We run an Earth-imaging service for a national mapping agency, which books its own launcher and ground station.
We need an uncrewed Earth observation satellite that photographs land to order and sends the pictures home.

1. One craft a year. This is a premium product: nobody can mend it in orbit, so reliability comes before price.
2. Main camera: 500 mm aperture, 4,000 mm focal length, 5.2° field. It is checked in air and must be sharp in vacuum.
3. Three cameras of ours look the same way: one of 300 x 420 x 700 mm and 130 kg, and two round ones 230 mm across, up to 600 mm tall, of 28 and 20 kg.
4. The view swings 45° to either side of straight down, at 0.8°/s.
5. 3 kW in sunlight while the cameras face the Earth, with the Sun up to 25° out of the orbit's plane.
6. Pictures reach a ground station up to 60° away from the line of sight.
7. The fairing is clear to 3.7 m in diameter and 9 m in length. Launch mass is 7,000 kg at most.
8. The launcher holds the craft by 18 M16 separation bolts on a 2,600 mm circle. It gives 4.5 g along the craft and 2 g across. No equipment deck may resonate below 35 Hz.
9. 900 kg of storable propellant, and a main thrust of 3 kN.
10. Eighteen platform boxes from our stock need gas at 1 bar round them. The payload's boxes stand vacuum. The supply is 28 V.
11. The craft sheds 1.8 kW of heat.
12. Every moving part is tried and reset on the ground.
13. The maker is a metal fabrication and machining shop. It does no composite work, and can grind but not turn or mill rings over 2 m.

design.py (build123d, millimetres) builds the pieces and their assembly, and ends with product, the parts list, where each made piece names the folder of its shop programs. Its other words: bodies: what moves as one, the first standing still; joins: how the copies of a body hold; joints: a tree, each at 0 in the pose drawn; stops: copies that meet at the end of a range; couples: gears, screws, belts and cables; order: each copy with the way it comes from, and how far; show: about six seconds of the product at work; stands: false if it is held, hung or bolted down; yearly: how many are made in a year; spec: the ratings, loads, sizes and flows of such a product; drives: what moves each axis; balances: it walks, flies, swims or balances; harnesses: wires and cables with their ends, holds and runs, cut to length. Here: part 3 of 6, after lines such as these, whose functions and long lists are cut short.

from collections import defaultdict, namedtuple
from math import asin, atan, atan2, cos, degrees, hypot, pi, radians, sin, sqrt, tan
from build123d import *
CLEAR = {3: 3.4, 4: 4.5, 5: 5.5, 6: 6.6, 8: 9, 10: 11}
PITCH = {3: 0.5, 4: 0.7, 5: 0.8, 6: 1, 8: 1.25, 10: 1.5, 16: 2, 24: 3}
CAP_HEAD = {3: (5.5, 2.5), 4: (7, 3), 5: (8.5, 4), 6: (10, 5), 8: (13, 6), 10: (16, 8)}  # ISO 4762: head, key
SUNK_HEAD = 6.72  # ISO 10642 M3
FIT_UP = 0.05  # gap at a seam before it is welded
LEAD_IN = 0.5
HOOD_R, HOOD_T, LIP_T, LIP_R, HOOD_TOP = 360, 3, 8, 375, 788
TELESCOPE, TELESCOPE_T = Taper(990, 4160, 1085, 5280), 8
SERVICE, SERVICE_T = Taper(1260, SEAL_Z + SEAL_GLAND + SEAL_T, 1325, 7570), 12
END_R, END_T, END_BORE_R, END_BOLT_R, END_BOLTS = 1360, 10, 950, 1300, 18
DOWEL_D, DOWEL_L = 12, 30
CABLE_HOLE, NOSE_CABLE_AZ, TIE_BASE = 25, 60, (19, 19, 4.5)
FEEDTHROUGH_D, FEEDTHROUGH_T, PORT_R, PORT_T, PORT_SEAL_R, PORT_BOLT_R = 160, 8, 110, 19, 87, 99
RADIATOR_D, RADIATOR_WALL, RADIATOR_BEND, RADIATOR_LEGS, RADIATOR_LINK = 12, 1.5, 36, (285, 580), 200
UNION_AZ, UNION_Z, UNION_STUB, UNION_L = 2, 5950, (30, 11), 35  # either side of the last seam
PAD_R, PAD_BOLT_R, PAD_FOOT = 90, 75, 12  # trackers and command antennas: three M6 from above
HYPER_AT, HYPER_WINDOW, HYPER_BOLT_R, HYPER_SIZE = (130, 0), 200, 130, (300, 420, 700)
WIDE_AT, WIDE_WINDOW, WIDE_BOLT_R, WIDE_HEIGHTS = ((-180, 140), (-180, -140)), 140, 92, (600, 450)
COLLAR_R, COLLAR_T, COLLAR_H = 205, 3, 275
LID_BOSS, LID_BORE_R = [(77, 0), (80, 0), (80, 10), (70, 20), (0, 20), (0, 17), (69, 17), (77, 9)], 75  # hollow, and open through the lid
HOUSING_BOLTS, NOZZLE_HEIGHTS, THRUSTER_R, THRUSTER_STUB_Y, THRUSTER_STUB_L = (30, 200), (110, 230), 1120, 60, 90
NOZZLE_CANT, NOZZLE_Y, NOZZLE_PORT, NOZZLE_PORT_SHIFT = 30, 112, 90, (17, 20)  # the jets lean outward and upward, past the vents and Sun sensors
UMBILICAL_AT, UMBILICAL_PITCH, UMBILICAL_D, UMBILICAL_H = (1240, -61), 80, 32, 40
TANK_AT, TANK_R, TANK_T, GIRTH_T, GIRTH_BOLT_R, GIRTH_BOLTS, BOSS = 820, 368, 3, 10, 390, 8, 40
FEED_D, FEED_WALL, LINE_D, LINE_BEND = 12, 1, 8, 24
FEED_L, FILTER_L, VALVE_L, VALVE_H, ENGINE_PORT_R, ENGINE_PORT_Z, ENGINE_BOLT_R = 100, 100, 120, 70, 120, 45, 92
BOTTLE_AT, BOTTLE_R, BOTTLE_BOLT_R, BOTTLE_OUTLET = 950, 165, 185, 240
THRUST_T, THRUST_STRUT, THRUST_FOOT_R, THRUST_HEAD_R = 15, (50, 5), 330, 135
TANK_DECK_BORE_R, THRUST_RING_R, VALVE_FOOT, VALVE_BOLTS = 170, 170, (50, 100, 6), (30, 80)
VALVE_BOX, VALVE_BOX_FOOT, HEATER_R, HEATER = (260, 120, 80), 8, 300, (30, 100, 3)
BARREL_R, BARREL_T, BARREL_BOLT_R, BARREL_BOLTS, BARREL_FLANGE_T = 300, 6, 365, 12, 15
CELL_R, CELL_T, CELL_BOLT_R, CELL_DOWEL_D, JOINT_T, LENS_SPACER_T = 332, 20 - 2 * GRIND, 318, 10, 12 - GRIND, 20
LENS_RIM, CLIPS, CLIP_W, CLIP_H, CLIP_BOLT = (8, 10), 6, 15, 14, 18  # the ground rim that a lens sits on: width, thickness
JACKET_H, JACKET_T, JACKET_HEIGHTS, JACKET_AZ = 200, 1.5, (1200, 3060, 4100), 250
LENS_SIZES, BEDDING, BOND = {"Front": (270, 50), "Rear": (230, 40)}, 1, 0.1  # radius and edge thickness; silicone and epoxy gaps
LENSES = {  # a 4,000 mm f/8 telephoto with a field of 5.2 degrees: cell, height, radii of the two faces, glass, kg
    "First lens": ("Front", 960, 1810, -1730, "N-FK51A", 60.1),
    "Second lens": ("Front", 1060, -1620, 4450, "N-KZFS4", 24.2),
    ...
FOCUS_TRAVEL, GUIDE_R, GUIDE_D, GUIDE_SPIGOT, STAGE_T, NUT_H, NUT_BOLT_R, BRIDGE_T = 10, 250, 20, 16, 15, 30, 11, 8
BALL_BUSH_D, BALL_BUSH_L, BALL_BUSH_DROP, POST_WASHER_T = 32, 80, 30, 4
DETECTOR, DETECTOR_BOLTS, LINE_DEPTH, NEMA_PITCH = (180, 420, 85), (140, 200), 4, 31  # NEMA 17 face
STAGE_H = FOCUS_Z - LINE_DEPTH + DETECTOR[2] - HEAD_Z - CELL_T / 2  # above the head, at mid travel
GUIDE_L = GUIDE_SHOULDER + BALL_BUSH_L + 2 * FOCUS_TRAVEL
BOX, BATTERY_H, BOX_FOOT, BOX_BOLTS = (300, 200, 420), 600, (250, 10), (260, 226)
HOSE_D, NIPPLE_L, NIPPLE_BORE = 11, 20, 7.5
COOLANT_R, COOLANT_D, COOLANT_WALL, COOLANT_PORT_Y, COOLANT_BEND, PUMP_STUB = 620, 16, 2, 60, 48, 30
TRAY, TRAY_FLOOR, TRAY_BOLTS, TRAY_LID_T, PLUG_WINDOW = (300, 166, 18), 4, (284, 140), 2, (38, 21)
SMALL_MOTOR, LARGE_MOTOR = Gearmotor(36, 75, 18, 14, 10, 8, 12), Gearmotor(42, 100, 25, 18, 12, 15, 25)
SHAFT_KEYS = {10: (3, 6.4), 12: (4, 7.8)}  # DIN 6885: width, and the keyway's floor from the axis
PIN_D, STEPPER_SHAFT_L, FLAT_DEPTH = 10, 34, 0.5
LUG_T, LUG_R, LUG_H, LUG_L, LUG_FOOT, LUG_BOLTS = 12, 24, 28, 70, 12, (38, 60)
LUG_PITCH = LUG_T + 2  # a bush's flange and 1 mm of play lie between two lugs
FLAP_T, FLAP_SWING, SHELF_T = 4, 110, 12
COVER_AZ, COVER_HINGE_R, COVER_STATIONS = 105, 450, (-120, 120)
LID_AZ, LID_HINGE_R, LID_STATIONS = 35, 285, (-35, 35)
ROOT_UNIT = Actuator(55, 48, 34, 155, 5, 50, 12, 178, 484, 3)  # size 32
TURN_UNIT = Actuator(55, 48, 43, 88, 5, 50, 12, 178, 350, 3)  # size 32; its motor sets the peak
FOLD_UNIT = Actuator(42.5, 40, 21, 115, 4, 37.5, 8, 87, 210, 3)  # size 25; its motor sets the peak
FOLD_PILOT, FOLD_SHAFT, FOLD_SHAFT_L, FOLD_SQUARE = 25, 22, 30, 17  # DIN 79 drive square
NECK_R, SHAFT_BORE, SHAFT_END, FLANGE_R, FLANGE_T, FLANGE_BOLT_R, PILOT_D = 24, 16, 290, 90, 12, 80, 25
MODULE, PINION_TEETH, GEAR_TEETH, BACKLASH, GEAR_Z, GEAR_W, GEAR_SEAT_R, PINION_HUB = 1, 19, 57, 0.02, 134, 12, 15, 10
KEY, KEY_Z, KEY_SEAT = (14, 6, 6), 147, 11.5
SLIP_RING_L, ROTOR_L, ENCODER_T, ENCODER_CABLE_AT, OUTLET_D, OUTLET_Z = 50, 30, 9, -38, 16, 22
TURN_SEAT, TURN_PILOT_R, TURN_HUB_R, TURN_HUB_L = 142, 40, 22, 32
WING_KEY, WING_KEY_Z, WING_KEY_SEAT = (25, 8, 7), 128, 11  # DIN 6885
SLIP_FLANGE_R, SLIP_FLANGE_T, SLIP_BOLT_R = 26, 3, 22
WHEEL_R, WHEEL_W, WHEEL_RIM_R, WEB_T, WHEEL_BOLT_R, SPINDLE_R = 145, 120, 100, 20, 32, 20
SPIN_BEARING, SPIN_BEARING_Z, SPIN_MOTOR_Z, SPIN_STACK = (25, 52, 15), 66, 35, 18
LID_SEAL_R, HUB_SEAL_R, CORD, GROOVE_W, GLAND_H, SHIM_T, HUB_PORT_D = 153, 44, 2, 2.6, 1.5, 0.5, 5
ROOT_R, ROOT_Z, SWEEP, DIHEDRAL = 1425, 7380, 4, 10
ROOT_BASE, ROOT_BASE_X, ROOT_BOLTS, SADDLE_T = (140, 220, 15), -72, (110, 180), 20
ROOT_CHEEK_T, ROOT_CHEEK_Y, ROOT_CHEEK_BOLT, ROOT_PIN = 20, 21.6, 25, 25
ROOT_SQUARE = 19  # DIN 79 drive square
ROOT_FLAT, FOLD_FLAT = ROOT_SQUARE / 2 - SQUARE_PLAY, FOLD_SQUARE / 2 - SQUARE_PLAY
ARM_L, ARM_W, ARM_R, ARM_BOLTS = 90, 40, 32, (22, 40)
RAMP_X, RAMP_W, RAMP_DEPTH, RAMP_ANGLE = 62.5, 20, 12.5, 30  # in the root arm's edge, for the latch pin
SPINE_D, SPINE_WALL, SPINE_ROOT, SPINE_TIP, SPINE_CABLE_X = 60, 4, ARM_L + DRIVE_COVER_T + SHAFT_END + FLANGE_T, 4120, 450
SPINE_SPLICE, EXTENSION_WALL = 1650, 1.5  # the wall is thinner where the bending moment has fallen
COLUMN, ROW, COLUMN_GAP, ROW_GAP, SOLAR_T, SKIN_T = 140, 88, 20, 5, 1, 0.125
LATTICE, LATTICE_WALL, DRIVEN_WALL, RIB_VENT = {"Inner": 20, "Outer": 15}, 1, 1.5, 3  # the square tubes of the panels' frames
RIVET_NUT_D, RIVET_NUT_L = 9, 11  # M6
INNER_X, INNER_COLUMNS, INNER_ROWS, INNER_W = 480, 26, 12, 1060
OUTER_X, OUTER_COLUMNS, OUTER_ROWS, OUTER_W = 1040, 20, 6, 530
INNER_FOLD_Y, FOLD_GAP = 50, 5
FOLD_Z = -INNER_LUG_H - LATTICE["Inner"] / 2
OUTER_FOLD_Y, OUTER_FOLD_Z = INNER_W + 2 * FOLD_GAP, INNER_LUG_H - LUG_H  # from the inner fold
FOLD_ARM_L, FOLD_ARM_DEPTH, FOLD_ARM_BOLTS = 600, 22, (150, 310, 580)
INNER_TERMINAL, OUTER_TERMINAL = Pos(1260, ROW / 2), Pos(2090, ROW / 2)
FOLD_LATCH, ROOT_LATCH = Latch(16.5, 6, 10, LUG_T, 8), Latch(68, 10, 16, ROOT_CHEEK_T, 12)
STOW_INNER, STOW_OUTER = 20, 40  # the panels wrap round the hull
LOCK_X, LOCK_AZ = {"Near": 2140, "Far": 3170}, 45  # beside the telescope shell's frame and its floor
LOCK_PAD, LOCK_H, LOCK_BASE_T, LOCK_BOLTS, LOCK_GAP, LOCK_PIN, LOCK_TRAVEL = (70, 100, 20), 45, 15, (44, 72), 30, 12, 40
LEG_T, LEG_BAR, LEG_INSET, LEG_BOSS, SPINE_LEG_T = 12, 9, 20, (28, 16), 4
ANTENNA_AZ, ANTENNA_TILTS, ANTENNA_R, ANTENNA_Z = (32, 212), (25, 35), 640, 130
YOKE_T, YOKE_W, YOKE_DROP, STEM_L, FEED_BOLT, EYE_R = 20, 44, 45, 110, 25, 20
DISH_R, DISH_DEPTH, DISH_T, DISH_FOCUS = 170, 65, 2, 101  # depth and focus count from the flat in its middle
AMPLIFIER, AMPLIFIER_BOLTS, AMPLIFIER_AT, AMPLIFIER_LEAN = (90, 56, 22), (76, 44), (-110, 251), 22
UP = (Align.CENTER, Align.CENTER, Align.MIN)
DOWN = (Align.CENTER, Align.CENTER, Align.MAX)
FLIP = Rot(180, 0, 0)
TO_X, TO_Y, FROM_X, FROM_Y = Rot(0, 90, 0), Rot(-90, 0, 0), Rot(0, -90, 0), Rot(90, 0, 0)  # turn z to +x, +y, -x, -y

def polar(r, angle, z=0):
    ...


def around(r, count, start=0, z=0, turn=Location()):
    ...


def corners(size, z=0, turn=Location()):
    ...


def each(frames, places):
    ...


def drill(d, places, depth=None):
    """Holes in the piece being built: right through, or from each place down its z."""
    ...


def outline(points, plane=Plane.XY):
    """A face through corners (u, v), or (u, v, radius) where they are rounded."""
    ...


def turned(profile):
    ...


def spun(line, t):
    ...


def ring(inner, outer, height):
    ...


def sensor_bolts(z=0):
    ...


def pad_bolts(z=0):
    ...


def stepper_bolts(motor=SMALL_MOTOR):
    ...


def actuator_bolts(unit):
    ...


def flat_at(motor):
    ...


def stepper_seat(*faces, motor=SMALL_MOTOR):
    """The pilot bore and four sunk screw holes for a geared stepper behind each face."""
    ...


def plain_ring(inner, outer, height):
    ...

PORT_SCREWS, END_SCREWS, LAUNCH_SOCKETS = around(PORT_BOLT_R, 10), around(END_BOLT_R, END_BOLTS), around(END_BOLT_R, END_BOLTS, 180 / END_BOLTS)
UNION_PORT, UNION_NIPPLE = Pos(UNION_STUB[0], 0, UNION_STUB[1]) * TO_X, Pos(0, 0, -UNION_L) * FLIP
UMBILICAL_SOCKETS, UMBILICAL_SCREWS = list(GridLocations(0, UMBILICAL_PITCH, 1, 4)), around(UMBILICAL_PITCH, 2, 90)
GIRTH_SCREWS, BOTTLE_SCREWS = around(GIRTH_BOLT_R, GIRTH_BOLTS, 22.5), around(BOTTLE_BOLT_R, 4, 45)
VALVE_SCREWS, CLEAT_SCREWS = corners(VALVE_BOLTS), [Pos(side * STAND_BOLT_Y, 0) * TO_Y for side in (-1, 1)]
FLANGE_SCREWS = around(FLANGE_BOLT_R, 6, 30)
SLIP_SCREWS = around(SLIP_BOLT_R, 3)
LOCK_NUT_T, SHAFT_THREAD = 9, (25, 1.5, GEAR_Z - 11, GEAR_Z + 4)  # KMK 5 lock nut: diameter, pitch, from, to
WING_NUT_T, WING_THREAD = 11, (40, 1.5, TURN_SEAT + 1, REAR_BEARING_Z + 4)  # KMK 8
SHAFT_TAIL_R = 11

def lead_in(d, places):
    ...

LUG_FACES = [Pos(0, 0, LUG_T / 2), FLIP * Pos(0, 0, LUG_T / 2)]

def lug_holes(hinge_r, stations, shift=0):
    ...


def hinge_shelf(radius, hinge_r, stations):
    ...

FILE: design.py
def flap(radius, hinge_r, stations):
    half = stations[-1] + 30
    with BuildPart() as plate:
        Cylinder(radius, FLAP_T, align=DOWN)
        extrude(outline([(0, -half), (hinge_r - FOLD_GAP, -half, 10), (hinge_r - FOLD_GAP, half, 10), (0, half)]), -FLAP_T)
        drill(CLEAR[6], lug_holes(hinge_r, stations, LUG_PITCH))
    return plate.part


def make_cover_shelf():
    return hinge_shelf(HOOD_R, COVER_HINGE_R, COVER_STATIONS)


def make_telescope_cover():
    return flap(LIP_R, COVER_HINGE_R, COVER_STATIONS)


def make_lid_shelf():
    return hinge_shelf(COLLAR_R, LID_HINGE_R, LID_STATIONS)


def make_engine_lid():
    """Its stepper holds it shut, under current, during launch."""
    with BuildPart() as lid:
        add(flap(COLLAR_R + 3, LID_HINGE_R, LID_STATIONS))
        Hole(LID_BORE_R)
    return lid.part


# ======== Wings

ROOT, ROOT_LEAN = Pos(ROOT_R, 0, ROOT_Z) * Rot(0, 0, SWEEP), degrees(atan(SERVICE.slope))
CHEEK_SCREWS = corners((2 * ROOT_CHEEK_BOLT, 2 * ROOT_CHEEK_Y + ROOT_CHEEK_T))
ARM_SET_SCREWS = [Pos(0, ARM_R, side * ARM_W / 4) * TO_Y for side in (-1, 1)]
CHEEK_LATCHES = [polar(ROOT_LATCH.r, side * (DIHEDRAL + ROOT_LEAN)) for side in (1, -1)]
STOWED_SPINE = Pos(ROOT_R, 0, ROOT_Z) * TO_X
STOWED_PANEL = STOWED_SPINE * Pos(0, INNER_FOLD_Y, FOLD_Z) * Rot(-STOW_INNER, 0, 0) * Pos(0, OUTER_FOLD_Y, OUTER_FOLD_Z) * Rot(-STOW_OUTER, 0, 0)
LEG_ENDS, LEG_LUGS = (LEG_INSET, OUTER_W + 2 * FOLD_GAP - LEG_INSET), (FOLD_GAP + LATTICE["Outer"] / 2, FOLD_GAP + OUTER_W - LATTICE["Outer"] / 2)
PANEL_SIZES = {"Inner": (INNER_X, INNER_COLUMNS * COLUMN, INNER_W), "Outer": (OUTER_X, OUTER_COLUMNS * COLUMN, OUTER_W)}  # start, length, width
RAIL_NUTS = {"Inner": [], "Outer": [x + bolt - OUTER_X for x in LOCK_X.values() for bolt in LUG_BOLTS]}


def lock_seat(station, azimuth):
    """The top of a lock's pad: z points away from the hull, and x along the stowed boom."""
    z = ROOT_Z - LOCK_X[station]
    return polar(TELESCOPE.r(z, FIT_UP) + LOCK_PAD[2], azimuth, z) * TO_X


def leg_foot(stowed, station, azimuth):
    """A leg's eye and the two corners of its heel, across the stowed spine or panel. The lock's pin holds the heel down on the lock's base."""
    seat, heel = stowed.inverse() * lock_seat(station, azimuth), LOCK_BASE_T + 2 * FIT_UP
    return [tuple((seat * Pos(0, y, z)).position)[1:] for y, z in ((0, LOCK_H), (-LOCK_PAD[1] / 2, heel), (LOCK_PAD[1] / 2, heel))]


def make_root_saddle():
    """Stands square to the flaring wall, so that its whole edge lies on it."""
    front, half, lean = ROOT_BASE_X, ROOT_BASE[1] / 2, cos(radians(ROOT_LEAN))
    wall = Rot(0, -ROOT_LEAN, 0) * Rot(0, 0, -SWEEP) * Rot(0, ROOT_LEAN, 0) * Pos(-ROOT_R / lean, 0)
    with BuildPart() as plate:
        extrude(outline([(front - 80, -half), (front, -half), (front, half), (front - 80, half)]), SADDLE_T / 2, both=True)
        drill(2 * (ROOT_R / lean - (ROOT_R - SERVICE.r(ROOT_Z, FIT_UP)) * lean), [Pos(wall.position.X, wall.position.Y)])
        drill(10, [Pos(front, side * ROOT_BOLTS[1] / 2) * TO_X for side in (-1, 1)], 18)
    return plate.part


def make_root_base():
    with BuildPart() as base:
        with BuildSketch():
            RectangleRounded(*ROOT_BASE[:2], 10)
        extrude(amount=ROOT_BASE[2])
        drill(CLEAR[10], corners(ROOT_BOLTS) + CHEEK_SCREWS)
    return base.part


def make_root_cheek():
    foot, nose, half = ROOT_BASE_X + ROOT_BASE[2], ROOT_LATCH.r + 16, ROOT_UNIT.r + 1
    with BuildPart() as cheek:
        extrude(outline([(foot, -half), (nose, -half, ROOT_UNIT.r), (nose, half, ROOT_UNIT.r), (foot, half)]), ROOT_CHEEK_T)
        Hole((ROOT_PIN + 3) / 2)
        drill(ROOT_UNIT.bolt, actuator_bolts(ROOT_UNIT))
        drill(ROOT_LATCH.thread, CHEEK_LATCHES)
        drill(10, [Pos(foot, side * ROOT_CHEEK_BOLT, ROOT_CHEEK_T / 2) * FROM_X for side in (-1, 1)], 12.5)
    return cheek.part


def make_root_arm():
    """As the wing opens, a ramp lifts the latch's pin onto the arm's face, from where it drops into its hole."""
    ramp = [(ARM_R, ARM_W / 2 - RAMP_DEPTH), (ARM_R, ARM_W / 2), (ARM_R - RAMP_DEPTH / tan(radians(RAMP_ANGLE)), ARM_W / 2)]
    with BuildPart() as arm:
        with BuildSketch():
            Circle(ARM_R)
            Rectangle(ARM_L, 2 * ARM_R, align=(Align.MIN, Align.CENTER))
        extrude(amount=ARM_W / 2, both=True)
        Box(ROOT_SQUARE, ROOT_SQUARE, ARM_W, mode=Mode.SUBTRACT)
        drill(8, ARM_SET_SCREWS, ARM_R)
        drill(ROOT_LATCH.pin, [Pos(ROOT_LATCH.r, 0)])
        extrude(outline(ramp, Plane.YZ.offset(RAMP_X)), RAMP_W / 2, both=True, mode=Mode.SUBTRACT)
        drill(8, each([Pos(ARM_L, 0) * TO_X], corners(ARM_BOLTS)), 14)
    return arm.part


def make_spine():
    with BuildPart() as spine:
        ring(SPINE_D / 2 - SPINE_WALL, SPINE_D / 2, SPINE_SPLICE - SPINE_ROOT)
        drill(CABLE_HOLE, [Pos(0, -SPINE_D / 2, SPINE_CABLE_X - SPINE_ROOT) * FROM_Y], SPINE_D / 2)
    return spine.part


def make_spine_extension():
    return plain_ring(SPINE_D / 2 - EXTENSION_WALL, SPINE_D / 2, SPINE_TIP - SPINE_SPLICE)


def make_spine_cap():
    return plain_ring(3, SPINE_D / 2, SPINE_WALL)  # its hole vents the tube during launch


def make_spine_flange():
    with BuildPart() as flange:
        ring(PILOT_D / 2, FLANGE_R, FLANGE_T)
        lead_in(PILOT_D, [FLIP])
        drill(8, FLANGE_SCREWS)
    return flange.part

def tube_holes(kind, distances):
    """Places along the underside of a frame's tube, which runs along z with y toward the cells."""
    return [Pos(0, -LATTICE[kind] / 2, z) * FROM_Y for z in distances]


def rib_nuts(kind, bolts):
    return [bolt - FOLD_GAP - LATTICE[kind] for bolt in bolts]


def frame_tube(kind, length, wall, nuts, vents=()):
    """A panel's backing is welded from these tubes."""
    size = LATTICE[kind]
    with BuildPart() as tube:
        with BuildSketch():
            Rectangle(size, size)
            Rectangle(size - 2 * wall, size - 2 * wall, mode=Mode.SUBTRACT)
        extrude(amount=length)
        for d, distances in ((RIVET_NUT_D, nuts), (RIB_VENT, vents)):
            if distances:
                drill(d, tube_holes(kind, distances), wall)
    return tube.part


def frame_rail(kind):
    return frame_tube(kind, PANEL_SIZES[kind][1], LATTICE_WALL, RAIL_NUTS[kind])


def frame_rib(kind, wall=LATTICE_WALL, bolts=LUG_BOLTS):
    length = PANEL_SIZES[kind][2] - 2 * LATTICE[kind]
    return frame_tube(kind, length, wall, rib_nuts(kind, bolts), [length / 2])


def make_inner_rail():
    return frame_rail("Inner")


def make_outer_rail():
    return frame_rail("Outer")


def make_inner_rib():
    return frame_rib("Inner")


def make_driven_rib():
    return frame_rib("Inner", DRIVEN_WALL, FOLD_ARM_BOLTS)


def make_outer_rib():
    return frame_rib("Outer")


def skin(kind, terminal):
    """The film that is stretched over a frame and carries the cells."""
    start, length, width = PANEL_SIZES[kind]
    with BuildPart() as sheet:
        with Locations((start, 0)):
            Box(length, width, SKIN_T, align=(Align.MIN, Align.CENTER, Align.MIN))
        drill(CABLE_HOLE, [terminal])
    return sheet.part


def make_inner_skin():
    return skin("Inner", INNER_TERMINAL)


def make_outer_skin():
    return skin("Outer", OUTER_TERMINAL)


def spine_leg(station):
    eye, *heel = leg_foot(STOWED_SPINE, station, 0)
    r = SPINE_D / 2 + 12
    with BuildPart() as leg:
        extrude(outline([(-r, 0), *heel, (r, 0)]), SPINE_LEG_T / 2, both=True)
        Cylinder(r, SPINE_LEG_T)
        Hole(SPINE_D / 2 + 2 * FIT_UP)
        drill(LOCK_PIN + 0.2, [Pos(*eye)])
        drill(44, [Pos(0, y) for y in range(-80, round(eye[1]) + 50, -65)])
    return leg.part


def make_near_spine_leg():
    return spine_leg("Near")


def make_far_spine_leg():
    return spine_leg("Far")


def panel_leg(station):
    """Stands on its lock for the launch; once that lets go, its spring pivot lays it flat under the outer panel."""
    (x, y), *heel = leg_foot(STOWED_PANEL, station, LOCK_AZ)
    (near, far), (boss, height) = LEG_ENDS, LEG_BOSS
    rim = outline([(near, height / 2), (near, -height / 2), *heel, (far, -height / 2), (far, height / 2)])
    with BuildPart() as leg:
        with BuildSketch():
            add(rim)
            offset(amount=-LEG_BAR, mode=Mode.SUBTRACT)
            with Locations((near + boss / 2, 0), (far - boss / 2, 0)):
                Rectangle(boss, height)
            add(outline([(0, y + height), (0, heel[0][1]), *heel, (x + height, y + height)]))
            add(rim, mode=Mode.INTERSECT)
        extrude(amount=LEG_T / 2, both=True)
        drill(LOCK_PIN + 0.2, [Pos(x, y)])
        drill(8, [Pos(near, 0) * FROM_X, Pos(far, 0) * TO_X], 15)
    return leg.part


def make_near_panel_leg():
    return panel_leg("Near")


def make_far_panel_leg():
    return panel_leg("Far")


def make_lock_pad():
    """Sawn off aslant, to suit the shell's flare."""
    with BuildPart() as pad:
        Box(*LOCK_PAD[:2], 2 * LOCK_PAD[2], align=DOWN)
        split(bisect_by=Plane(Pos(0, 0, -LOCK_PAD[2]) * Rot(0, degrees(atan(TELESCOPE.slope)), 0)))
        drill(8, corners(LOCK_BOLTS), 12)
    return pad.part


# ======== Downlink antennas

DISH_LINE = [(8, 0), (46, 0, 60), (118, 24, 280), (DISH_R, DISH_DEPTH)]  # arcs within half a millimetre of a parabola
YOKE_SET_SCREW = Pos(-YOKE_W / 4, EYE_R) * TO_Y
AMPLIFIER_SEAT = Pos(*AMPLIFIER_AT) * Rot(0, 0, -AMPLIFIER_LEAN) * LUG_FACES[1]


def make_antenna_arm():
    root = HOOD_R + FIT_UP - ANTENNA_R
    with BuildPart() as arm:
        extrude(outline([(EYE_R, 0), (EYE_R, 230, 60), (root, 380), (root, 260), (-EYE_R, 180, 40), (-EYE_R, 0)]), LUG_T / 2, both=True)
        Cylinder(EYE_R, LUG_T)
        stepper_seat(LUG_FACES[1])
        drill(4, each([AMPLIFIER_SEAT], corners(AMPLIFIER_BOLTS)))
    return arm.part


def make_antenna_yoke():
    with BuildPart() as yoke:
        with BuildSketch():
            with Locations((0, -YOKE_DROP / 2)):
                RectangleRounded(YOKE_W, YOKE_DROP + 2 * EYE_R, 5)
        extrude(amount=YOKE_T / 2, both=True)
        drill(SMALL_MOTOR.shaft, [TO_X])
        drill(5, [YOKE_SET_SCREW], EYE_R)
        stepper_seat(Pos(0, -YOKE_DROP, YOKE_T / 2))
    return yoke.part


def make_antenna_stem():
    half = [(14, 60 - STEM_L, 10), (14, -STEM_L), (FEED_BOLT + 10, -STEM_L), (FEED_BOLT + 10, 25 - STEM_L, 20), (EYE_R, 0)]
    with BuildPart() as stem:
        extrude(outline([*half, *((-x, *rest) for x, *rest in half[::-1])]), LUG_T / 2, both=True)
        Cylinder(EYE_R, LUG_T)
        Hole(SMALL_MOTOR.shaft / 2)
        drill(5, [Pos(0, EYE_R) * TO_Y], EYE_R)
        drill(5, [Pos(side * FEED_BOLT, -STEM_L) * FROM_Y for side in (-1, 1)], 12)
    return stem.part


def make_dish():
    with BuildPart() as dish:
        spun(DISH_LINE, DISH_T)
        drill(CLEAR[5], around(FEED_BOLT, 2))
    return dish.part


# ======== Standard parts and bought units


def hex_socket(key, top, depth):
    extrude(outline([tuple(p.position)[:2] for p in around(key / sqrt(3), 6)], Plane.XY.offset(top)), -depth, mode=Mode.SUBTRACT)


def make_cap_screw(d, length):
    head, key = CAP_HEAD[d]
    with BuildPart() as screw:
        Cylinder(head / 2, d, align=UP)
        Cylinder(d / 2, length, align=DOWN)
        hex_socket(key, d, 0.55 * d)
    return screw.part


def make_sunk_screw(d, length):
    with BuildPart() as screw:
        turned([(0, 0), (0, -length), (d / 2, -length), (d / 2, (d - SUNK_HEAD) / 2), (SUNK_HEAD / 2, 0)])
        hex_socket(2, 0, 1.3)
    return screw.part


def make_set_screw(d, length):
    with BuildPart() as screw:
        Cylinder(d / 2, length, align=DOWN)
        chamfer(screw.edges().sort_by(Axis.Z)[0], 0.6)
        hex_socket(d / 2, 0, d / 2)
    return screw.part


def make_shoulder_screw():
    with BuildPart() as screw:
        turned([(0, -12), (4, -12), (4, 0), (PIN_D / 2 - 0.02, 0), (PIN_D / 2 - 0.02, 16), (8, 16), (8, 23), (0, 23)])
        hex_socket(5, 23, 4)
    return screw.part


def make_dowel(d=DOWEL_D):
    with BuildPart() as pin:
        Cylinder(d / 2, DOWEL_L, align=UP)
        chamfer(pin.edges().filter_by(GeomType.CIRCLE), d / 10)
    return pin.part


def make_diamond_pin():
    """The second dowel of each hull joint is relieved toward the first, so that their distance needn't match."""
    with BuildPart() as pin:
        add(make_dowel())
        with Locations(*around(DOWEL_D - 2, 2, z=DOWEL_D + 1)):
            Box(DOWEL_D, DOWEL_D, DOWEL_L, align=UP, mode=Mode.SUBTRACT)
        with Locations(*each(around(0, 2), [polar(DOWEL_D - 1.6, side * 35, DOWEL_D + 1) for side in (-1, 1)])):
            Box(DOWEL_D, DOWEL_D, DOWEL_L, align=UP, mode=Mode.SUBTRACT)
    return pin.part


def make_key(size=KEY):
    with BuildPart() as key:
        with BuildSketch():
            SlotOverall(*size[:2])
        extrude(amount=size[2])
    return key.part


def make_lock_nut():
    with BuildPart() as nut:
        ring(SHAFT_THREAD[0] / 2, 19, LOCK_NUT_T)
        with PolarLocations(19, 4):
            Box(4, 5, 2 * LOCK_NUT_T, mode=Mode.SUBTRACT)
    return nut.part


def make_wing_lock_nut():
    bore, r = WING_THREAD[0] / 2, 29
    with BuildPart() as nut:
        turned([(bore, 0), (r, 0), (r, WING_NUT_T - 2), (NECK_R, WING_NUT_T), (bore, WING_NUT_T)])
        with PolarLocations(r, 4):
            Box(5, 6, 2 * WING_NUT_T, mode=Mode.SUBTRACT)
    return nut.part


def make_rivet_nut():
    return plain_ring(3, RIVET_NUT_D / 2, RIVET_NUT_L)  # without its flush head and the bulge behind the wall


def make_flap_nut():
    with BuildPart() as nut:
        with BuildSketch():
            RegularPolygon(5, 6, major_radius=False)
        extrude(amount=5.5)
        ring(3, 4.5, 8)
    return nut.part


def make_o_ring(radius, cord=CORD):
    with BuildPart() as seal:
        Torus(radius, cord / 2)
    return seal.part


def make_bush(bore, outside, length, flange):
    """The flange lies on z = 0 and the sleeve below it."""
    wall = (outside - bore) / 2
    with BuildPart() as bush:
        Cylinder(flange / 2, wall, align=UP)
        Cylinder(outside / 2, length - wall, align=DOWN)
        Hole(bore / 2)
    return bush.part


def make_ball_bush():
    with BuildPart() as bush:
        ring(GUIDE_D / 2, BALL_BUSH_D / 2, BALL_BUSH_L)
        chamfer(bush.edges().filter_by(GeomType.CIRCLE), LEAD_IN)
    return bush.part


def latch_tail(latch):
    return -2 * latch.travel - 12


def make_latch(latch):
    """Screwed into a plate from z = 0. Its spring holds the pin out against the moving link, until that link's hole comes by."""
    with BuildPart() as body:
        turned([(0, latch_tail(latch)), (latch.thread / 2 + 1, latch_tail(latch)), (latch.thread / 2 + 1, 0), (latch.thread / 2, 0), (latch.thread / 2, latch.plate), (0, latch.plate)])
        with BuildSketch():
            RegularPolygon(latch.thread / 2 + 1.5, 6, major_radius=False)
        extrude(amount=-6)
        Hole(latch.pin / 2)
        drill(latch.pin + 3, [Pos(0, 0, -3)], latch.travel + 3)
    return body.part


def make_latch_pin(latch):
    r, tip, tail = latch.pin / 2 - 0.03, latch.plate + 1 + latch.travel, latch_tail(latch) - 1
    with BuildPart() as pin:
        turned([(0, tail - 5), (r + 3, tail - 5), (r + 3, tail), (r, tail), (r, -6), (r + 1.4, -6), (r + 1.4, -3), (r, -3), (r, tip - 1.5), (r - 0.5, tip), (0, tip)])
    return pin.part


PIVOT_R, PIVOT_L = 18, 26
LOCK_AXIS, LOCK_SOCKET = Pos(0, 0, LOCK_H) * FROM_X, Pos(75, 25, LOCK_H) * TO_Y


def make_spring_pivot():
    with BuildPart() as case:
        turned([(0, -PIVOT_L), (PIVOT_R, -PIVOT_L, 2), (PIVOT_R, 0), (PIN_D / 2 + 0.97, 0), (PIN_D / 2 + 0.97, LUG_T + 1), (0, LUG_T + 1)])
        drill(9.06, [Pos(0, 0, LUG_T + 1)], LUG_T + 9.1)
        extrude(outline([(-2, -2), (14, -2), (14, 14, 12), (-2, 14)], Plane.XY.offset(-1.9)), -6.2, mode=Mode.SUBTRACT)  # a quarter turn for the vane
    return case.part


def make_spring_pivot_shaft():
    shoulder = LEG_INSET - LEG_LUGS[0] + LUG_T / 2
    with BuildPart() as shaft:
        turned([(0, -8), (4.5, -8), (4.5, shoulder), (4, shoulder), (4, shoulder + 12), (0, shoulder + 12)])
        with Locations((6, 0, -5)):
            Box(12, 4, 6)
    return shaft.part


def make_launch_lock():
    cheek = LOCK_GAP / 2 + 12
    with BuildPart() as lock:
        Box(2 * cheek, 44, LOCK_H, align=UP)
        with Locations(LOCK_AXIS):
            Cylinder(22, 2 * cheek)
            Cylinder(20, 100, align=DOWN)
        Box(LOCK_GAP, LOCK_PAD[1], 2 * LOCK_H, align=UP, mode=Mode.SUBTRACT)
        Box(*LOCK_PAD[:2], LOCK_BASE_T, align=UP)
        drill(LOCK_PIN + 0.06, [LOCK_AXIS * Pos(0, 0, cheek)], 70)
        drill(20.1, [LOCK_AXIS * Pos(0, 0, -36)], LOCK_TRAVEL + 8)
        drill(CLEAR[8], corners(LOCK_BOLTS))
        socket_boss(LOCK_SOCKET)
    return lock.part


def make_launch_lock_pin():
    tip, piston = -LOCK_GAP / 2 - 1, -36 - LOCK_TRAVEL
    with BuildPart() as pin:
        turned([(0, piston - 8), (10, piston - 8), (10, piston), (LOCK_PIN / 2, piston), (LOCK_PIN / 2, tip - 3), (LOCK_PIN / 2 - 1.5, tip), (0, tip)])
    return pin.part


def make_bearing_ring(size, outer):
    bore, outside, width = size
    depth = (outside - bore) / 2
    with BuildPart() as race:
        ring(*((bore / 2 + 0.34 * depth, outside / 2) if outer else (bore / 2, bore / 2 + 0.32 * depth)), width)
        chamfer(race.edges().filter_by(GeomType.CIRCLE).group_by(SortBy.RADIUS)[-1 if outer else 0], 0.6)
    return race.part


def make_tie_base():
    with BuildPart() as base:
        Box(*TIE_BASE[:2], 1.5, align=UP)
        Box(10, 6, TIE_BASE[2], align=UP)
        with Locations((0, 0, 1.5)):
            Box(5, 6, 1.8, align=UP, mode=Mode.SUBTRACT)
    return base.part


def make_tie_saddle():
    with BuildPart() as base:
        add(make_tie_base())
        Box(*TIE_BASE[:2], 2, align=DOWN)
        with Locations(Pos(0, 0, -SPINE_D / 2) * TO_X):
            Cylinder(SPINE_D / 2 + FIT_UP, TIE_BASE[0], mode=Mode.SUBTRACT)
    return base.part


def make_grommet(hole, wall):
    with BuildPart() as grommet:
        r = hole / 2
        turned([(5.5, 3), (5.5, -wall - 4), (r, -wall - 4), (r + 1.2, -wall - 1), (r + 1.2, -wall), (r, -wall), (r, 0), (r + 4, 0), (r + 4, 3)])
    return grommet.part


STEPPERS = {"Antenna stepper": SMALL_MOTOR, "Hinge stepper": LARGE_MOTOR, "Fold actuator": FOLD_UNIT}
VALVE_SOCKET, ENGINE_SOCKET, FOCUS_SOCKET = Pos(0, 0, VALVE_H + 5), Pos(0, 75, ENGINE_PORT_Z) * TO_Y, Pos(0, 26, -50) * TO_Y
DETECTOR_SOCKETS = [Pos(-DETECTOR[0] / 2 - 5, y, -40) * FROM_X for y in (-160, -120)]  # supply, fibre
DETECTOR_NIPPLES = [Pos(-DETECTOR[0] / 2 - NIPPLE_L, y, -40) * FROM_X for y in (-50, 50)]
PUMP_NIPPLES = [Pos(x, y, BOX[2] + NIPPLE_L) for x in (70, -10) for y in (-50, 50)]  # radiators, payload
AMPLIFIER_SOCKETS = [polar(AMPLIFIER[0] / 2 + 5, a, AMPLIFIER[2] / 2) * Pos(0, y) * TO_X for a, y in ((180, -10), (180, 10), (0, -10))]  # supply, in, out
VALVE_BOX_SOCKETS = each([Pos(0, 0, VALVE_BOX[2] + 5)], list(GridLocations(40, 60, 6, 2)))
BOTTLE_SOCKET = polar(BOTTLE_R + 16, 180, GIRTH_T + 5)  # of its start valve
UMBILICAL_PLUG = Pos(0, 0, -UMBILICAL_H - 5) * FLIP


def socket_boss(*mouths):
    """The body of a push-pull socket, size 1."""
    with Locations(*mouths):
        Cylinder(8, 7, align=DOWN)


def camera_sockets(height):
    """Supply and fibre."""
    return around(20, 2, 90, height + 5)


def rear_socket(length):
    return Pos(0, 0, -length - 5) * FLIP


def face_mounted(motor):
    with BuildPart() as case:
        Cylinder(motor.d / 2, motor.length, align=DOWN)
        chamfer(case.edges().sort_by(Axis.Z)[0], 1.5)
        Cylinder(motor.pilot / 2 - 0.02, 2, align=UP)
        chamfer(case.edges().sort_by(Axis.Z)[-1], LEAD_IN)
        drill(motor.shaft + 0.1, [Pos(0, 0, 2)], 22)
        drill(3, stepper_bolts(motor), 7)
    return case.part


def make_drive_stepper():
    return face_mounted(SMALL_MOTOR)


def make_plugged_stepper(motor):
    with BuildPart() as case:
        add(face_mounted(motor))
        socket_boss(rear_socket(motor.length))
    return case.part


def output_shaft(d, length, flat, turns):
    """A unit's shaft, with a flat toward -y and at each further turn."""
    turned([(0, -19.9), (d / 2 - 0.01, -19.9), (d / 2 - 0.01, length - LEAD_IN), (d / 2 - LEAD_IN, length), (0, length)])
    with Locations(*each(turns, [Pos(0, -flat, length)])):
        Box(d, d, 19, align=(Align.CENTER, Align.MAX, Align.MAX), mode=Mode.SUBTRACT)


def make_stepper_shaft(motor, key_turn=None):
    width, floor = SHAFT_KEYS[motor.shaft]
    with BuildPart() as shaft:
        output_shaft(motor.shaft, STEPPER_SHAFT_L, flat_at(motor), [Location()])
        if key_turn is not None:
            with BuildSketch(Plane(polar(0, key_turn, STEPPER_SHAFT_L - 12) * TO_X)):
                SlotOverall(20, width - 0.02)
            extrude(amount=floor - 0.2)
    return shaft.part


def make_root_actuator():
    r, gear_l, motor_r, length = ROOT_UNIT[:4]
    with BuildPart() as case:
        turned([(0, 0), (0, -length), (motor_r, -length, 6), (motor_r, 25 - length), (30, 30 - length), (30, -75), (motor_r, -70), (motor_r, -gear_l), (r, -gear_l), (r, 0)])
        drill(ROOT_PIN + 0.1, [Location()], 20)
        drill(CLEAR[ROOT_UNIT.bolt], actuator_bolts(ROOT_UNIT))
        socket_boss(rear_socket(length))
    return case.part


def make_root_actuator_shaft():
    with BuildPart() as shaft:
        output_shaft(ROOT_PIN, ROOT_CHEEK_T + ROOT_CHEEK_Y - 1, ROOT_FLAT, around(0, 4))
    return shaft.part


def piloted_actuator(unit, pilot_r):
    r, gear_l, motor_r, length = unit[:4]
    pilot = [(pilot_r - 0.02, 0), (pilot_r - 0.02, 2 - LEAD_IN), (pilot_r - LEAD_IN, 2), (0, 2)]
    turned([(0, -length), (motor_r, -length, 1.5), (motor_r, -gear_l), (r, -gear_l), (r, 0), *pilot])
    drill(CLEAR[unit.bolt], actuator_bolts(unit))


def make_fold_actuator():
    with BuildPart() as case:
        piloted_actuator(FOLD_UNIT, FOLD_PILOT / 2)
        drill(FOLD_SHAFT + 0.1, [Pos(0, 0, 2)], 22)
        socket_boss(rear_socket(FOLD_UNIT.length))
    return case.part


def make_fold_actuator_shaft():
    with BuildPart() as shaft:
        output_shaft(FOLD_SHAFT, FOLD_SHAFT_L, FOLD_FLAT, around(0, 4))
    return shaft.part


def make_wing_actuator():
    """Its ring-shaped motor stands round the slip ring."""
    with BuildPart() as case:
        piloted_actuator(TURN_UNIT, TURN_PILOT_R)
        Hole(SMALL_MOTOR.d / 2 + FIT_UP)
        drill(2 * TURN_HUB_R + 0.1, [Pos(0, 0, 2)], TURN_HUB_L + 2.1)
        drill(3, each([Pos(0, 0, -TURN_UNIT.length) * FLIP], SLIP_SCREWS), 7)
    return case.part


def make_wing_actuator_hub():
    with BuildPart() as hub:
        Cylinder(TURN_HUB_R, TURN_HUB_L, align=DOWN)
        Hole(GEAR_SEAT_R)
        Box(WING_KEY_SEAT + WING_KEY[2] + 0.3, WING_KEY[1], TURN_HUB_L, align=(Align.MIN, Align.CENTER, Align.MAX), mode=Mode.SUBTRACT)
    return hub.part


def make_wing_slip_ring_stator():
    with BuildPart() as case:
        Cylinder(SMALL_MOTOR.d / 2, SLIP_RING_L, align=DOWN)
        with Locations((0, 0, -SLIP_RING_L)):
            Cylinder(SLIP_FLANGE_R, SLIP_FLANGE_T, align=UP)
        drill(SHAFT_BORE + 0.1, [Location()], 20)
        drill(CLEAR[3], SLIP_SCREWS)
    return case.part


def make_slip_ring_stator():
    return face_mounted(SMALL_MOTOR._replace(length=SLIP_RING_L, shaft=SHAFT_BORE))


def make_slip_ring_rotor():
    with BuildPart() as rotor:
        with Locations((0, 0, -19.9)):
            Cylinder(SHAFT_BORE / 2 - 0.03, 19.9 + ROTOR_L, align=UP)
    return rotor.part


def make_encoder_head():
    return plain_ring(19, 26, ENCODER_T)


def make_encoder_ring():
    return plain_ring(SHAFT_TAIL_R + 0.02, 18.8, ENCODER_T - 2)


def make_spin_stator():
    with BuildPart() as stator:
        turned([(25.5, 0), (27, 0), (27, -5), (32.5, -5), (32.5, 0), (34.5, 0), (35, 0.5), (35, SPIN_STACK - 0.5), (34.5, SPIN_STACK), (32.5, SPIN_STACK),
                (32.5, SPIN_STACK + 5), (27, SPIN_STACK + 5), (27, SPIN_STACK), (25.5, SPIN_STACK)])
    return stator.part


def make_spin_rotor():
    return plain_ring(SPINDLE_R + 0.02, 24.9, SPIN_STACK)


def make_pump_down_tube():
    with BuildPart() as tube:
        with Locations((0, 0, -1)):
            Cylinder(HUB_PORT_D / 2 - FIT_UP, 22)
        drill(3, [Pos(0, 0, 6)], 18)
        with Locations((0, 0, 12)):
            Box(7, 1.6, 8)  # pinched shut
    return tube.part


def make_focus_motor():
    with BuildPart() as motor:
        Box(42.3, 42.3, 60, align=DOWN)
        chamfer(motor.edges().filter_by(Axis.Z), 4)
        Cylinder(11, 2, align=UP)
        drill(8.1, [Pos(0, 0, 2)], 22)
        drill(3, corners((NEMA_PITCH, NEMA_PITCH)), 4.5)
        socket_boss(FOCUS_SOCKET)
    return motor.part


FOCUS_SCREW_L = GUIDE_L + BRIDGE_T - STAGE_H - FOCUS_TRAVEL - 1


def make_focus_screw():
    with BuildPart() as screw:
        with Locations((0, 0, -19.9)):
            Cylinder(4, 19.9 + FOCUS_SCREW_L, align=UP)
    return screw.part


def make_focus_nut():
    with BuildPart() as nut:
        Cylinder(NUT_BOLT_R + 4, 3.5, align=UP)
        ring(4, 7.5, NUT_H)
        drill(CLEAR[3], around(NUT_BOLT_R, 4))
    return nut.part


def make_bedding(size):
    return plain_ring(LENS_SIZES[size][0], LENS_SIZES[size][0] + BEDDING, CELL_T)


def make_lens(name):
    size, _, first, second, *_ = LENSES[name]
    radius, edge = LENS_SIZES[size]
    half, front, back = edge / 2, *(r * (1 - sqrt(1 - (radius / r) ** 2)) for r in (first, -second))
    with BuildPart() as lens:
        with BuildSketch(Plane.XZ):
            with BuildLine():
                TangentArc((0, -half - front), (radius, -half), tangent=(1, 0))
                Line((radius, -half), (radius, half))
                TangentArc((0, half + back), (radius, half), tangent=(1, 0))
                Line((0, half + back), (0, -half - front))
            make_face()
            with Locations((radius, -CELL_T / 2)):
                Rectangle(*LENS_RIM, align=(Align.MIN, Align.MAX))
        revolve(axis=Axis.Z)
    return lens.part


def make_detector():
    with BuildPart() as unit:
        Box(*DETECTOR, align=DOWN)
        chamfer(unit.edges().filter_by(Axis.Z), 20)
        with Locations(*(Pos(x, 0, -DETECTOR[2]) for x in (-35, 0, 35))):
            Box(18, 366, 2 * LINE_DEPTH, mode=Mode.SUBTRACT)  # line detectors
        drill(6, corners(DETECTOR_BOLTS), 12)
        socket_boss(*DETECTOR_SOCKETS)
        stubs(HOSE_D, DETECTOR_NIPPLES, NIPPLE_L, (HOSE_D - NIPPLE_BORE) / 2)
    return unit.part


def make_hyperspectral_camera():
    with BuildPart() as camera:
        Box(*HYPER_SIZE, align=UP)
        fillet(camera.edges().filter_by(Axis.Z), 40)
        drill(HYPER_WINDOW - 10, [FLIP], 120)
        drill(8, around(HYPER_BOLT_R, 3, turn=FLIP), 16)
        socket_boss(*camera_sockets(HYPER_SIZE[2]))
    return camera.part


def make_wide_camera(height):
    with BuildPart() as camera:
        turned([(0, 90), (45, 90), (WIDE_WINDOW / 2 - 5, 0), (110, 0), (110, 30), (85, 45), (85, height - 220), (115, height - 200), (115, height, 10), (0, height)])
        drill(8, around(WIDE_BOLT_R, 3, turn=FLIP), 16)
        socket_boss(*camera_sockets(height))
    return camera.part


BOX_SOCKETS = [Pos(x, y) for x in (-110, -40, 30, 100) for y in (-50, 50)]
SOCKET_H = 12
SOCKET_COUNTS = {"Power regulator": 5, "Power switching unit": 6, "Flight computer": 3, "Gyro electronics": 2, "Propulsion controller": 2,
                 "Transponder": 3, "Payload controller": 5, "Image processor": 4, "Mass memory": 3, "Downlink transmitter": 5}


def equipment_box(height):
    Box(*BOX[:2], height, align=UP)
    Box(BOX[0], *BOX_FOOT, align=UP)
    drill(CLEAR[8], corners(BOX_BOLTS))


def make_avionics_box(height=BOX[2], sockets=1):
    with BuildPart() as box:
        equipment_box(height)
        with Locations(*each([Pos(0, 0, height)], BOX_SOCKETS[:sockets])):
            Cylinder(18, SOCKET_H, align=UP)
    return box.part


def make_pump_unit():
    with BuildPart() as unit:
        add(make_avionics_box())
        ports = [Pos(-BOX[0] / 2 - PUMP_STUB, side * COOLANT_PORT_Y, COOLANT_D / 2) * FROM_X for side in (-1, 1)]
        stubs(COOLANT_D - 1, ports, PUMP_STUB, 1.5)
        stubs(HOSE_D, PUMP_NIPPLES, NIPPLE_L, (HOSE_D - NIPPLE_BORE) / 2)
    return unit.part


def stubs(d, ports, length, wall=FEED_WALL):
    """Tube ends of a unit, for butt welds."""
    with Locations(*ports):
        Cylinder(d / 2, length, align=DOWN)
    drill(d - 2 * wall, ports, length)


FEEDTHROUGH_SOCKETS, FEEDTHROUGH_MOUTH = around(50, 5), Pos(0, 0, FEEDTHROUGH_T + SOCKET_H)


def make_feedthrough(sockets=5, unions=0):
    with BuildPart() as plate:
        Cylinder(PORT_R, FEEDTHROUGH_T, align=UP)
        Cylinder(FEEDTHROUGH_D / 2 - 0.3, 5, align=DOWN)
        for r, place in [(6, Location()), *zip([20] * sockets + [HOSE_D / 2] * unions, FEEDTHROUGH_SOCKETS)]:  # coax in the middle
            with Locations(place):
                Cylinder(r, 2 * (FEEDTHROUGH_T + SOCKET_H))
        if unions:
            drill(NIPPLE_BORE, FEEDTHROUGH_SOCKETS[sockets:sockets + unions])
        else:
            with Locations(polar(76, 36)):
                Cylinder(8, 30, align=UP)  # nitrogen valve
        drill(CLEAR[6], PORT_SCREWS)
    return plate.part


def make_wall_union():
    with BuildPart() as union:
        turned([(0, -UNION_L), (HOSE_D / 2, -UNION_L), (HOSE_D / 2, NIPPLE_L - UNION_L), (CABLE_HOLE / 2 - FIT_UP, NIPPLE_L - UNION_L), (CABLE_HOLE / 2 - FIT_UP, FIT_UP),
                (18, FIT_UP), (18, 2 * UNION_STUB[1]), (0, 2 * UNION_STUB[1])])
        stubs(RADIATOR_D, [UNION_PORT], UNION_STUB[0], RADIATOR_WALL)
        drill(NIPPLE_BORE, [UNION_NIPPLE], UNION_L + UNION_STUB[1] + 6)
    return union.part


def make_hose_nipple():
    with BuildPart() as nipple:
        turned([(0, 0), (COOLANT_D / 2, 0), (COOLANT_D / 2, 10), (HOSE_D / 2, UNION_L - NIPPLE_L), (HOSE_D / 2, UNION_L), (0, UNION_L)])
        Hole(NIPPLE_BORE / 2)
    return nipple.part


def make_valve_box():
    with BuildPart() as box:
        Box(*VALVE_BOX, align=UP)
        Box(*TRAY[:2], VALVE_BOX_FOOT, align=UP)
        drill(CLEAR[5], corners(TRAY_BOLTS))
        socket_boss(*VALVE_BOX_SOCKETS[1:])
        with Locations(VALVE_BOX_SOCKETS[0]):
            Cylinder(18, SOCKET_H, align=DOWN)
    return box.part


def make_amplifier():
    with BuildPart() as unit:
        Box(*AMPLIFIER, align=UP)
        drill(CLEAR[4], corners(AMPLIFIER_BOLTS))
        socket_boss(*AMPLIFIER_SOCKETS)
    return unit.part


def make_umbilical_panel():
    with BuildPart() as panel:
        Box(UMBILICAL_D + 8, 3.6 * UMBILICAL_PITCH, UMBILICAL_H, align=DOWN)
        stubs(UMBILICAL_D, each([Pos(0, 0, END_T + 2)], UMBILICAL_SOCKETS), END_T + 2, 3)
        drill(5, UMBILICAL_SCREWS, 12)
        socket_boss(UMBILICAL_PLUG)
    return panel.part


def make_deck_heater():
    with BuildPart() as pad:
        Box(*HEATER, align=UP)
    return pad.part


def make_barrel_heater():
    return plain_ring(BARREL_R + FIT_UP, BARREL_R + JACKET_T, JACKET_H)


def make_engine():
    bell = [(45, 70), (45, 190, 40), (22, 235, 25), (120, 390, 500), (180, 555)]
    with BuildPart() as engine:
        turned([(0, 0), (110, 0), (110, THRUST_T), (70, THRUST_T), (70, 70), (0, 70)])
        spun(bell, 7)  # cooled double wall
        socket_boss(ENGINE_SOCKET)
        inlets = around(ENGINE_PORT_R + 10, 4, 45, ENGINE_PORT_Z, TO_X)
        stubs(FEED_D + 4, inlets, ENGINE_PORT_R - 10, FEED_WALL + 2)
        drill(FEED_D + 2 * FIT_UP, inlets, 10)  # weld sockets
        drill(6, around(28, 4, 45, 70), 25)  # injector
        drill(10, around(ENGINE_BOLT_R, 4, turn=FLIP), THRUST_T)
    return engine.part


def make_gas_bottle():
    with BuildPart() as bottle:
        Sphere(BOTTLE_R)
        Cylinder(BOTTLE_BOLT_R + 12, GIRTH_T, align=UP)
        Cylinder(28, BOTTLE_OUTLET - 25, align=DOWN)
        Cylinder(LINE_D / 2 + 2, BOTTLE_OUTLET + 10, align=DOWN)
        drill(LINE_D - 2 * FEED_WALL, [Location()], BOTTLE_OUTLET)
        drill(LINE_D + 2 * FIT_UP, [Pos(0, 0, -BOTTLE_OUTLET)], 10)  # weld socket
        drill(CLEAR[8], BOTTLE_SCREWS)
        socket_boss(BOTTLE_SOCKET)
    return bottle.part


def make_fill_valve():
    with BuildPart() as valve:
        turned([(0, -THRUSTER_STUB_L), (FEED_D / 2, -THRUSTER_STUB_L), (FEED_D / 2, -END_T), (8, -END_T), (8, 18), (6, 20), (0, 20)])
        with BuildSketch():
            RegularPolygon(12, 6, major_radius=False)
        extrude(amount=7)
        drill(LINE_D - 2 * FEED_WALL, [Pos(0, 0, -THRUSTER_STUB_L) * FLIP], THRUSTER_STUB_L)
    return valve.part


def make_relief_valve():
    with BuildPart() as valve:
        turned([(0, 0), (9, 0), (9, 12), (18, 16), (18, 50, 3), (0, 50)])
        drill(FEED_D - 2 * FEED_WALL, [FLIP], 25)
        drill(8, [Pos(0, 0, 38) * TO_X])  # opposed vents give no thrust
    return valve.part


def make_filter():
    half = [(FEED_D / 2, FILTER_L / 2), (FEED_D / 2, 30), (20, 20)]
    with BuildPart() as unit:
        turned([(0, FILTER_L / 2), *half, *((r, -z) for r, z in half[::-1]), (0, -FILTER_L / 2)])
        Hole(FEED_D / 2 - FEED_WALL)
    return unit.part


def make_latch_valve():
    with BuildPart() as valve:
        Box(60, 60, 36)
        with Locations((0, 0, -ENGINE_PORT_Z)):
            Box(*VALVE_FOOT, align=UP)
            Cylinder(20, ENGINE_PORT_Z, align=UP)
        drill(CLEAR[6], VALVE_SCREWS)
        Cylinder(24, VALVE_H, align=UP)
        socket_boss(VALVE_SOCKET)
        stubs(LINE_D, around(VALVE_L / 2, 2, 90, turn=TO_X), VALVE_L / 2)
        stubs(FEED_D, around(VALVE_L / 2, 2, turn=TO_X), 30)
        drill(FEED_D - 2 * FEED_WALL, [TO_X])
    return valve.part


def sensor_foot():
    drill(5, sensor_bolts(), 12)

def make_thruster_block():
    with BuildPart() as block:
        Box(90, 150, NOZZLE_HEIGHTS[-1] + 45, align=UP)
        mouths = [Pos(0, side * NOZZLE_Y, z) * Rot(0, 0, side * (90 - NOZZLE_CANT)) * Rot(0, 90 - NOZZLE_CANT, 0) for z in NOZZLE_HEIGHTS for side in (-1, 1)]
        with Locations(*mouths):
            Cone(7, 20, 55, align=DOWN)
            Cone(5, 19, 50, align=DOWN, mode=Mode.SUBTRACT)
        stubs(LINE_D, around(THRUSTER_STUB_Y, 2, 90, -THRUSTER_STUB_L, FLIP), THRUSTER_STUB_L)
        sensor_foot()
    return block.part


def round_sensor(profile):
    with BuildPart() as sensor:
        turned(profile)
        sensor_foot()
    return sensor.part


def pad_sensor(profile):
    """Plugged in the hand, and then screwed down through three wells."""
    with BuildPart() as sensor:
        turned(profile)
        drill(CLEAR[6], pad_bolts())
        drill(13, each(pad_bolts(PAD_FOOT), [FLIP]), profile[-1][1] + 50)
    return sensor.part


def make_star_tracker():
    return pad_sensor([(0, 0), (100, 0), (100, 70), (90, 90), (58, 250), (46, 250), (35, 170), (0, 170)])


def make_tracker_electronics():
    with BuildPart() as box:
        with Locations((100, 0)):
            Box(75, 180, 120, align=(Align.MIN, Align.CENTER, Align.MIN))
        fillet(box.edges().group_by(Axis.Z)[-1], 10)
    return box.part


def make_sun_sensor():
    return round_sensor([(0, 0), (50, 0), (50, 80), (32, 110), (20, 110), (20, 104), (0, 104)])


def make_horizon_sensor():
    return round_sensor([(0, 0), (55, 0), (55, 90), (42, 100), (48, 140), (42, 140), (34, 110), (0, 110)])


def make_navigation_antenna():
    return round_sensor([(0, 0), (34, 0), (34, 25), (170, 40), (175, 70, 15), (0, 80)])


def make_command_antenna():
    return pad_sensor([(0, 0), (85, 0), (85, 40), (40, 130, 30), (0, 130)])


def make_dish_feed():
    with BuildPart() as feed:
        turned([(0, -8), (6, -8), (6, 0), (35, 0), (35, 4), (11, 4), (11, DISH_FOCUS - 10), (19, DISH_FOCUS + 10), (0, DISH_FOCUS + 10)])
        drill(CLEAR[5], around(FEED_BOLT, 2))
    return feed.part


def make_cell_sheet(start, columns, rows):
    """Strings of glass-covered cells, welded to bus strips at both ends."""
    gaps = [place * Wire.make_rect(COLUMN_GAP, rows * ROW - 8) for place in GridLocations(COLUMN, 0, columns - 1, 1)]
    gaps += [place * Wire.make_rect(COLUMN - COLUMN_GAP - 10, ROW_GAP) for place in GridLocations(COLUMN, ROW, columns, rows - 1)]
    cells = Pos(start + columns * COLUMN / 2, 0) * Face(Wire.make_rect(columns * COLUMN - 4, rows * ROW), gaps)
    with BuildPart() as sheet:
        extrude(cells, SOLAR_T, dir=(0, 0, 1))
    return sheet.part


# ======== Parts list

ALLOY, PLATE, STRONG, SOFT = "aluminium 5052-H32", "aluminium 6061-T6", "aluminium 7075-T6", "aluminium 6061-T4"
TITANIUM, STEEL = "titanium grade 2", "alloy steel 42CrMo4"
WHITE, PALE, GREY, DARK, BLACK, AMBER = "#f0f0ec paint", "#b2b4b4 paint", "#66686b paint", "#303238 paint", "#16171a paint", "#8a5e38 paint"
FILM = "PET"
BARE, METAL = "aluminium", "grey steel"

MADE = [
    (ALLOY, DARK, "Hood lip, Lens hood, Hood vane, Hood flange, Hood ledge, Cover shelf, Antenna arm, Telescope cover, Nose cone, Nose frame, Telescope tube, Tube flange"),
    (ALLOY, DARK, "Skirt rib, Skirt panel, Pod rib, Stay bracket, Ledge gusset, Telescope shell, Telescope frame, Wide patch, Small patch, Dish"),
    (ALLOY, DARK, "Pod brace, Antenna ledge, Tracker gusset, Sensor pad, Lock pad, Bowl gusset"),
    (ALLOY, BLACK, "Instrument hull, Step frame, Seal frame, Lid frame, Lower stringer"),
    (ALLOY, AMBER, "Service shell, Upper stringer"),
    (ALLOY, GREY, "Upper radiator, Left root radiator, Right root radiator, Window radiator, Lower radiator, Slotted radiator"),
    (ALLOY, GREY, "Rail pad, Stay, Shell ledge, Pod floor, Pod cup, Pod band, Pod ring, Pod flange"),
    (ALLOY, PALE, "Ring foot, Ring wall, Ring frame, Slotted ring, Recess bowl, Engine collar, Engine lid, Lid boss, Lid shelf, Thruster cheek, Shade cheek, Shade slat, Pod hoop"),
    (ALLOY, PALE, "Hoist lug, Collar band, Hood strap"),
    (ALLOY, WHITE, "End plate, Thruster hood, Pod dome"),
    (ALLOY, BARE, "End frame, Tank ledge, Root saddle, Tank deck, Thrust strut, Thrust ring"),
    (ALLOY, BARE, "Payload deck, Bipod strut, Seat ring, Equipment deck, Coolant pipe, Tray lid, Flange spacer, Gland ring, Hub shim"),
    (ALLOY, BARE, "Deck gusset, Gusset ring, Equipment rib, Equipment cross rib, Tank rib, Tank cross rib, Seal gusset, Port ring"),
    (ALLOY, BARE, "Radiator pipe, Radiator link, Radiator riser, Payload pipe, Pipe stand, Pipe cleat"),
    (FILM, "#b4b2f0 plastic", "Inner skin, Outer skin"),
    (SOFT, PALE, "Vent pipe, Handrail"),
    (PLATE, PALE, "Vent cap, Rub strip, Spine flange"),
    (PLATE, GREY, "Spine, Spine extension, Spine cap, Motor collar, Pin collar, Near spine leg, Far spine leg, Near panel leg, Far panel leg"),
    (PLATE, GREY, "Inner rail, Inner rib, Driven rib, Outer rail, Outer rib"),
    (PLATE, DARK, "Antenna yoke, Antenna stem"),
    (PLATE, BARE, "Lens clip, Board tray, Motor plate, Labyrinth ring"),
    (PLATE, BARE, "Gyro case, Gyro lid, Gyro hub, Gyro base, Drive upright, Idler upright"),
    (STRONG, BARE, "Root base, Root cheek, Root arm, Motor lug, Drive lug, Pin lug, Bush lug, Fold arm, Inner lug, Leg lug"),
    (TITANIUM, METAL, "Tank dome, Tank diaphragm, Girth ring, Outlet boss, Gas boss, Feed pipe, Engine pipe, Gas pipe, Fill pipe, Gas fill pipe, Left thruster pipe, Right thruster pipe"),
    (TITANIUM, METAL, "Lens barrel, Short barrel, Mount barrel, Head barrel, Tapped flange, Plain flange, Barrel flange, Long spacer, Short spacer, Front cell, Rear cell"),
    (TITANIUM, METAL, "Barrel head, Post washer, Focus stage, Focus bridge, Drive case, Wing case, Drive cover"),
    (STEEL, "nickel", "Drive shaft, Wing shaft, Drive gear, Pinion, Flywheel, Spindle, Trunnion, Guide post, Launch socket"),
    ("FR4", "green", "Drive board"),
]
PIECES = {name: {"folder": name.lower().replace(" ", "_"), "material": material, "finish": finish} for material, finish, names in MADE for name in names.split(", ")}


def xyz(vector):
    return [round(v, 5) + 0 for v in vector]


def tapped(d, places, depth, pitch=None, male=False):
    return [{"male": male, "d": d, "pitch": pitch or PITCH[d], "from": xyz(p.position), "to": xyz((p * Pos(0, 0, -depth)).position)} for p in places]


def buy(name, sold_as, grams, finish=METAL, material="stainless steel", **more):
    PIECES[name] = {"bought": sold_as, "material": material, "finish": finish, "grams": grams, **more}


HINGE_STEPPER = "geared stepper actuator 42 mm, 28 V chopped to 0.8 A, 7 ohm, 0.36 N m, planetary 172:1, 15 N m, keyed shaft, with output potentiometer"
ANTENNA_STEPPER = "geared stepper actuator 36 mm, 28 V chopped to 0.8 A, 6 ohm, 0.17 N m, planetary 100:1, 8 N m, with output potentiometer"
DRIVE_STEPPER = "geared stepper motor 36 mm, 28 V chopped to 0.8 A, 6 ohm, 0.17 N m, backlash-free size 11 strain wave 100:1, 8 N m, keyed shaft"
ROOT_ACTUATOR = "stepper actuator 110 mm, 28 V chopped to 0.8 A, 10 ohm, 1 N m, planetary 5:1 and size 32 strain wave 160:1, 178 N m, square shaft, with potentiometer"
WING_ACTUATOR = "hollow stepper actuator 110 mm, 28 V chopped to 0.8 A, 10 ohm, 1.2 N m, planetary 3:1 and size 32 strain wave 160:1, 178 N m, keyed hub, with SSI encoder"
FOLD_ACTUATOR = "stepper actuator 85 mm, 28 V chopped to 0.8 A, 7 ohm, 0.36 N m, planetary 6:1 and size 25 strain wave 160:1, 87 N m, square shaft, with potentiometer"
SLIP_RING = "slip ring capsule 36 x 50, 8 rings 10 A and 28 rings 2 A"
WING_SLIP_RING = f"{SLIP_RING}, with rear flange"
RING_ENCODER = "absolute ring encoder 52 x 22 x 9, 19 bit, SSI, 5 V"
SPIN_MOTOR = "frameless brushless motor 70 x 18, bore 40, 28 V 4 A, 5000 rpm, 0.15 N m"
FOCUS_DRIVE = "lead screw stepper motor NEMA 17 x 60, 28 V chopped to 0.8 A, with multi-turn SSI encoder, Tr8 x 2, 57 long, anti-backlash nut"
LAUNCH_LOCK = "pin puller: resettable shape-memory linear actuator in a clevis, pin 12 x 40 stroke, 25 kN shear, 28 V 3 A, with end switch"
SPRING_PIVOT = "damped spring pivot 36 x 26, 90 degrees between its stops, 4 N m, M8 shaft"
LATCHES = {"Fold latch": FOLD_LATCH, "Root latch": ROOT_LATCH}
STAR_TRACKER = "star tracker with baffle and electronics, 28 V 10 W"
SENSOR_THREADS = tapped(5, sensor_bolts(), 12)
STEPPER_THREADS = tapped(3, stepper_bolts(), 7)
EQUIPMENT = ["Pump unit", "Battery", "Power regulator", "Power switching unit", "Battery", "Flight computer", "Gyro electronics", "Battery", "Rate gyro unit",
             "Telemetry unit", "Battery", "Power regulator", "Propulsion controller", "Battery", "Flight computer", "Transponder", "Battery", "Telemetry unit"]
PAYLOAD = ["Payload controller", "Image processor", "Image processor", "Mass memory", "Mass memory", "Downlink transmitter", "Telemetry unit",
           "Payload controller", "Image processor", "Image processor", "Mass memory", "Mass memory", "Rate gyro unit", "Downlink transmitter"]

buy("Hinge stepper", HINGE_STEPPER, 900, threads=tapped(3, stepper_bolts(LARGE_MOTOR), 7))
buy("Hinge stepper shaft", HINGE_STEPPER, 48)
buy("Antenna stepper", ANTENNA_STEPPER, 430, threads=STEPPER_THREADS)
buy("Antenna stepper shaft", ANTENNA_STEPPER, 35)
buy("Drive stepper", DRIVE_STEPPER, 410, threads=STEPPER_THREADS)
buy("Drive stepper shaft", DRIVE_STEPPER, 35)
buy("Root actuator", ROOT_ACTUATOR, 4200, WHITE)
buy("Root actuator shaft", ROOT_ACTUATOR, 230)
buy("Wing actuator", WING_ACTUATOR, 3000, threads=tapped(3, each([Pos(0, 0, -TURN_UNIT.length) * FLIP], SLIP_SCREWS), 7))
buy("Wing actuator hub", WING_ACTUATOR, 200)
buy("Fold actuator", FOLD_ACTUATOR, 1600)
buy("Fold actuator shaft", FOLD_ACTUATOR, 135)
buy("Wing slip ring stator", WING_SLIP_RING, 150, BARE, "aluminium")
buy("Wing slip ring rotor", WING_SLIP_RING, 50, "brass", "brass")
buy("Slip ring stator", SLIP_RING, 140, BARE, "aluminium", threads=STEPPER_THREADS)
buy("Slip ring rotor", SLIP_RING, 50, "brass", "brass")
buy("Encoder head", RING_ENCODER, 24, BLACK, "aluminium")
buy("Encoder ring", RING_ENCODER, 14, BARE, "aluminium")
buy("Spin stator", SPIN_MOTOR, 275, "copper", "laminated silicon steel")
